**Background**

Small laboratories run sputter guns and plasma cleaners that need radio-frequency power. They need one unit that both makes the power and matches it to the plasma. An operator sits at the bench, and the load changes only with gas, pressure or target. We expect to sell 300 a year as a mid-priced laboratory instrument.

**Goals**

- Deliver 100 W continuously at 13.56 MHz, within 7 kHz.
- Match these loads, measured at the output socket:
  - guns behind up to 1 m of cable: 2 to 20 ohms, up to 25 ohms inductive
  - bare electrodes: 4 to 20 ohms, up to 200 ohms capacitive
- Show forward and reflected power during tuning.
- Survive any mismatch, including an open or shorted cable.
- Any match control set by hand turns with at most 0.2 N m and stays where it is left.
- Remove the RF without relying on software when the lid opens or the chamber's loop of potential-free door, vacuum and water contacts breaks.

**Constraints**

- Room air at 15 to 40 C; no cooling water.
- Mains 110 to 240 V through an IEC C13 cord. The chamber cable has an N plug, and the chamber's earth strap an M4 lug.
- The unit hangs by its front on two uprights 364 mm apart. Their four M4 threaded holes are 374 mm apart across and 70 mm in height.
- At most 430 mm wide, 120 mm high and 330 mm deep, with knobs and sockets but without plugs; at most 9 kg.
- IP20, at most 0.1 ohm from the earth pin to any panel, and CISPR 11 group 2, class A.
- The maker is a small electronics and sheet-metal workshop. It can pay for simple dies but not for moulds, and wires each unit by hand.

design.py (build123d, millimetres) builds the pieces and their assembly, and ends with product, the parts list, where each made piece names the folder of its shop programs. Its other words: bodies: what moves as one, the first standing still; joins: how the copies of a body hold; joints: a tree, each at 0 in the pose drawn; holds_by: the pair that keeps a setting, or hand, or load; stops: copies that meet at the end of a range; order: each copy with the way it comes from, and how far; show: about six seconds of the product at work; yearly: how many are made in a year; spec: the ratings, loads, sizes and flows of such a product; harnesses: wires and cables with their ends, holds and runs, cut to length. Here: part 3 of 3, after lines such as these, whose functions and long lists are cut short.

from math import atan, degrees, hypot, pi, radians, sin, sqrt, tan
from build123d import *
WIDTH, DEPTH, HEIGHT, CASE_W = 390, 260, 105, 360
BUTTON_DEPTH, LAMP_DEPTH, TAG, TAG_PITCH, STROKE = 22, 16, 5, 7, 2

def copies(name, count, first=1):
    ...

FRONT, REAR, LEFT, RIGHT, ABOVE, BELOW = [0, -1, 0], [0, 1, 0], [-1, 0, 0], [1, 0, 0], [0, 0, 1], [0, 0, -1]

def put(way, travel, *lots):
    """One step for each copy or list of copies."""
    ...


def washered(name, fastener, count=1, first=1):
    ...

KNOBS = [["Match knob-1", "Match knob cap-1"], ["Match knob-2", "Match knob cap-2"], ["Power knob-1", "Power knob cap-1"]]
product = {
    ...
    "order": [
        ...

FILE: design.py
        *put(ABOVE, 100, *washered("Strap", "screw"), "Coil comb-1", "Coil-1"),
        {"put": ["Coil keeper-1"], "path": [[0, 0, 15], [0, 140, 0]]},
        *[{"put": [f"Coil washer-{n}"], "path": [[0, 0, 3], [0, y, 0], [0, 0, 90]]} for n, y in ((1, -8), (2, 8))],
        *put(ABOVE, 100, *washered("Comb", "nut", 2), copies("Coil screw", 2)),
        {"put": ["Shorting jaw-1"], "path": [[0, 0, -10], [0, 140, 0]]},
        *put(ABOVE, 30, "Shorting bar-1", *washered("Shorting", "screw", 2)),
        {"put": ["Power supply-1"], "path": [[0, 0, 9], [5, 0, 0], [0, 0, 100]]},
        *put(ABOVE, 110, "@shield", copies("Tie mount", 2, 3), "@amplifier"),
        *put(BELOW, 15, copies("Floor screw", 7, 4), copies("Sink screw", 4)),
        *put(ABOVE, 100, "Toothed washer-3", "Earth nut-3"),
        *put(FRONT, 10, "Terminal nut-1"),
        *put(REAR, 200, "@rear", copies("Partition screw", 2)),
        *put(FRONT, 40, "@front", copies("Panel screw", 2, 5)),
        *put(LEFT, 10, copies("Side screw", 4), "Label-1"),
        *put(RIGHT, 10, copies("Side screw", 4, 5)),
        *put(BELOW, 10, copies("Flange screw", 6)),
        *put(ABOVE, 110, *washered("Strap", "screw", 2, 2), "Toothed washer-4", "Earth nut-4"),
        {"put": ["Earth nut-2"], "path": [[0, -20, 0], [0, 0, 60]]},
        *put(FRONT, 20, KNOBS[1]), *put(LEFT, 15, "Knob screw-2"),
        *put(FRONT, 20, KNOBS[0]), *put(LEFT, 15, "Knob screw-1"),
        *put(FRONT, 20, KNOBS[2]), *put(BELOW, 15, "Knob screw-3"),
        *put(ABOVE, 20, "@lid", copies("Cover screw", 6)),
    ],
    "show": [
        {"move": {"mains": STROKE}, "seconds": 0.4}, {"light": True, "seconds": 0.3},
        {"move": {"on": STROKE}, "seconds": 0.3}, {"move": {"on": 0}, "seconds": 0.2},
        {"move": {"load": 167}, "seconds": 1}, {"move": {"tune": -180}, "seconds": 1}, {"move": {"load": 60, "tune": -70}, "seconds": 1},
        {"move": {"power": 200}, "seconds": 1}, {"move": {"power": 0}, "seconds": 0.6},
        {"move": {"off": STROKE}, "seconds": 0.3}, {"move": {"off": 0}, "seconds": 0.2},
    ],
    "spec": {"size": [WIDTH, None, HEIGHT], "volts": 230, "watts": 200, "grams": 7500, "ip": 20, "range_c": [15, 40],
             "mates": [["Output jack-1", "N jack"], ["Mains inlet-1", "IEC 60320 C14"]]},
}
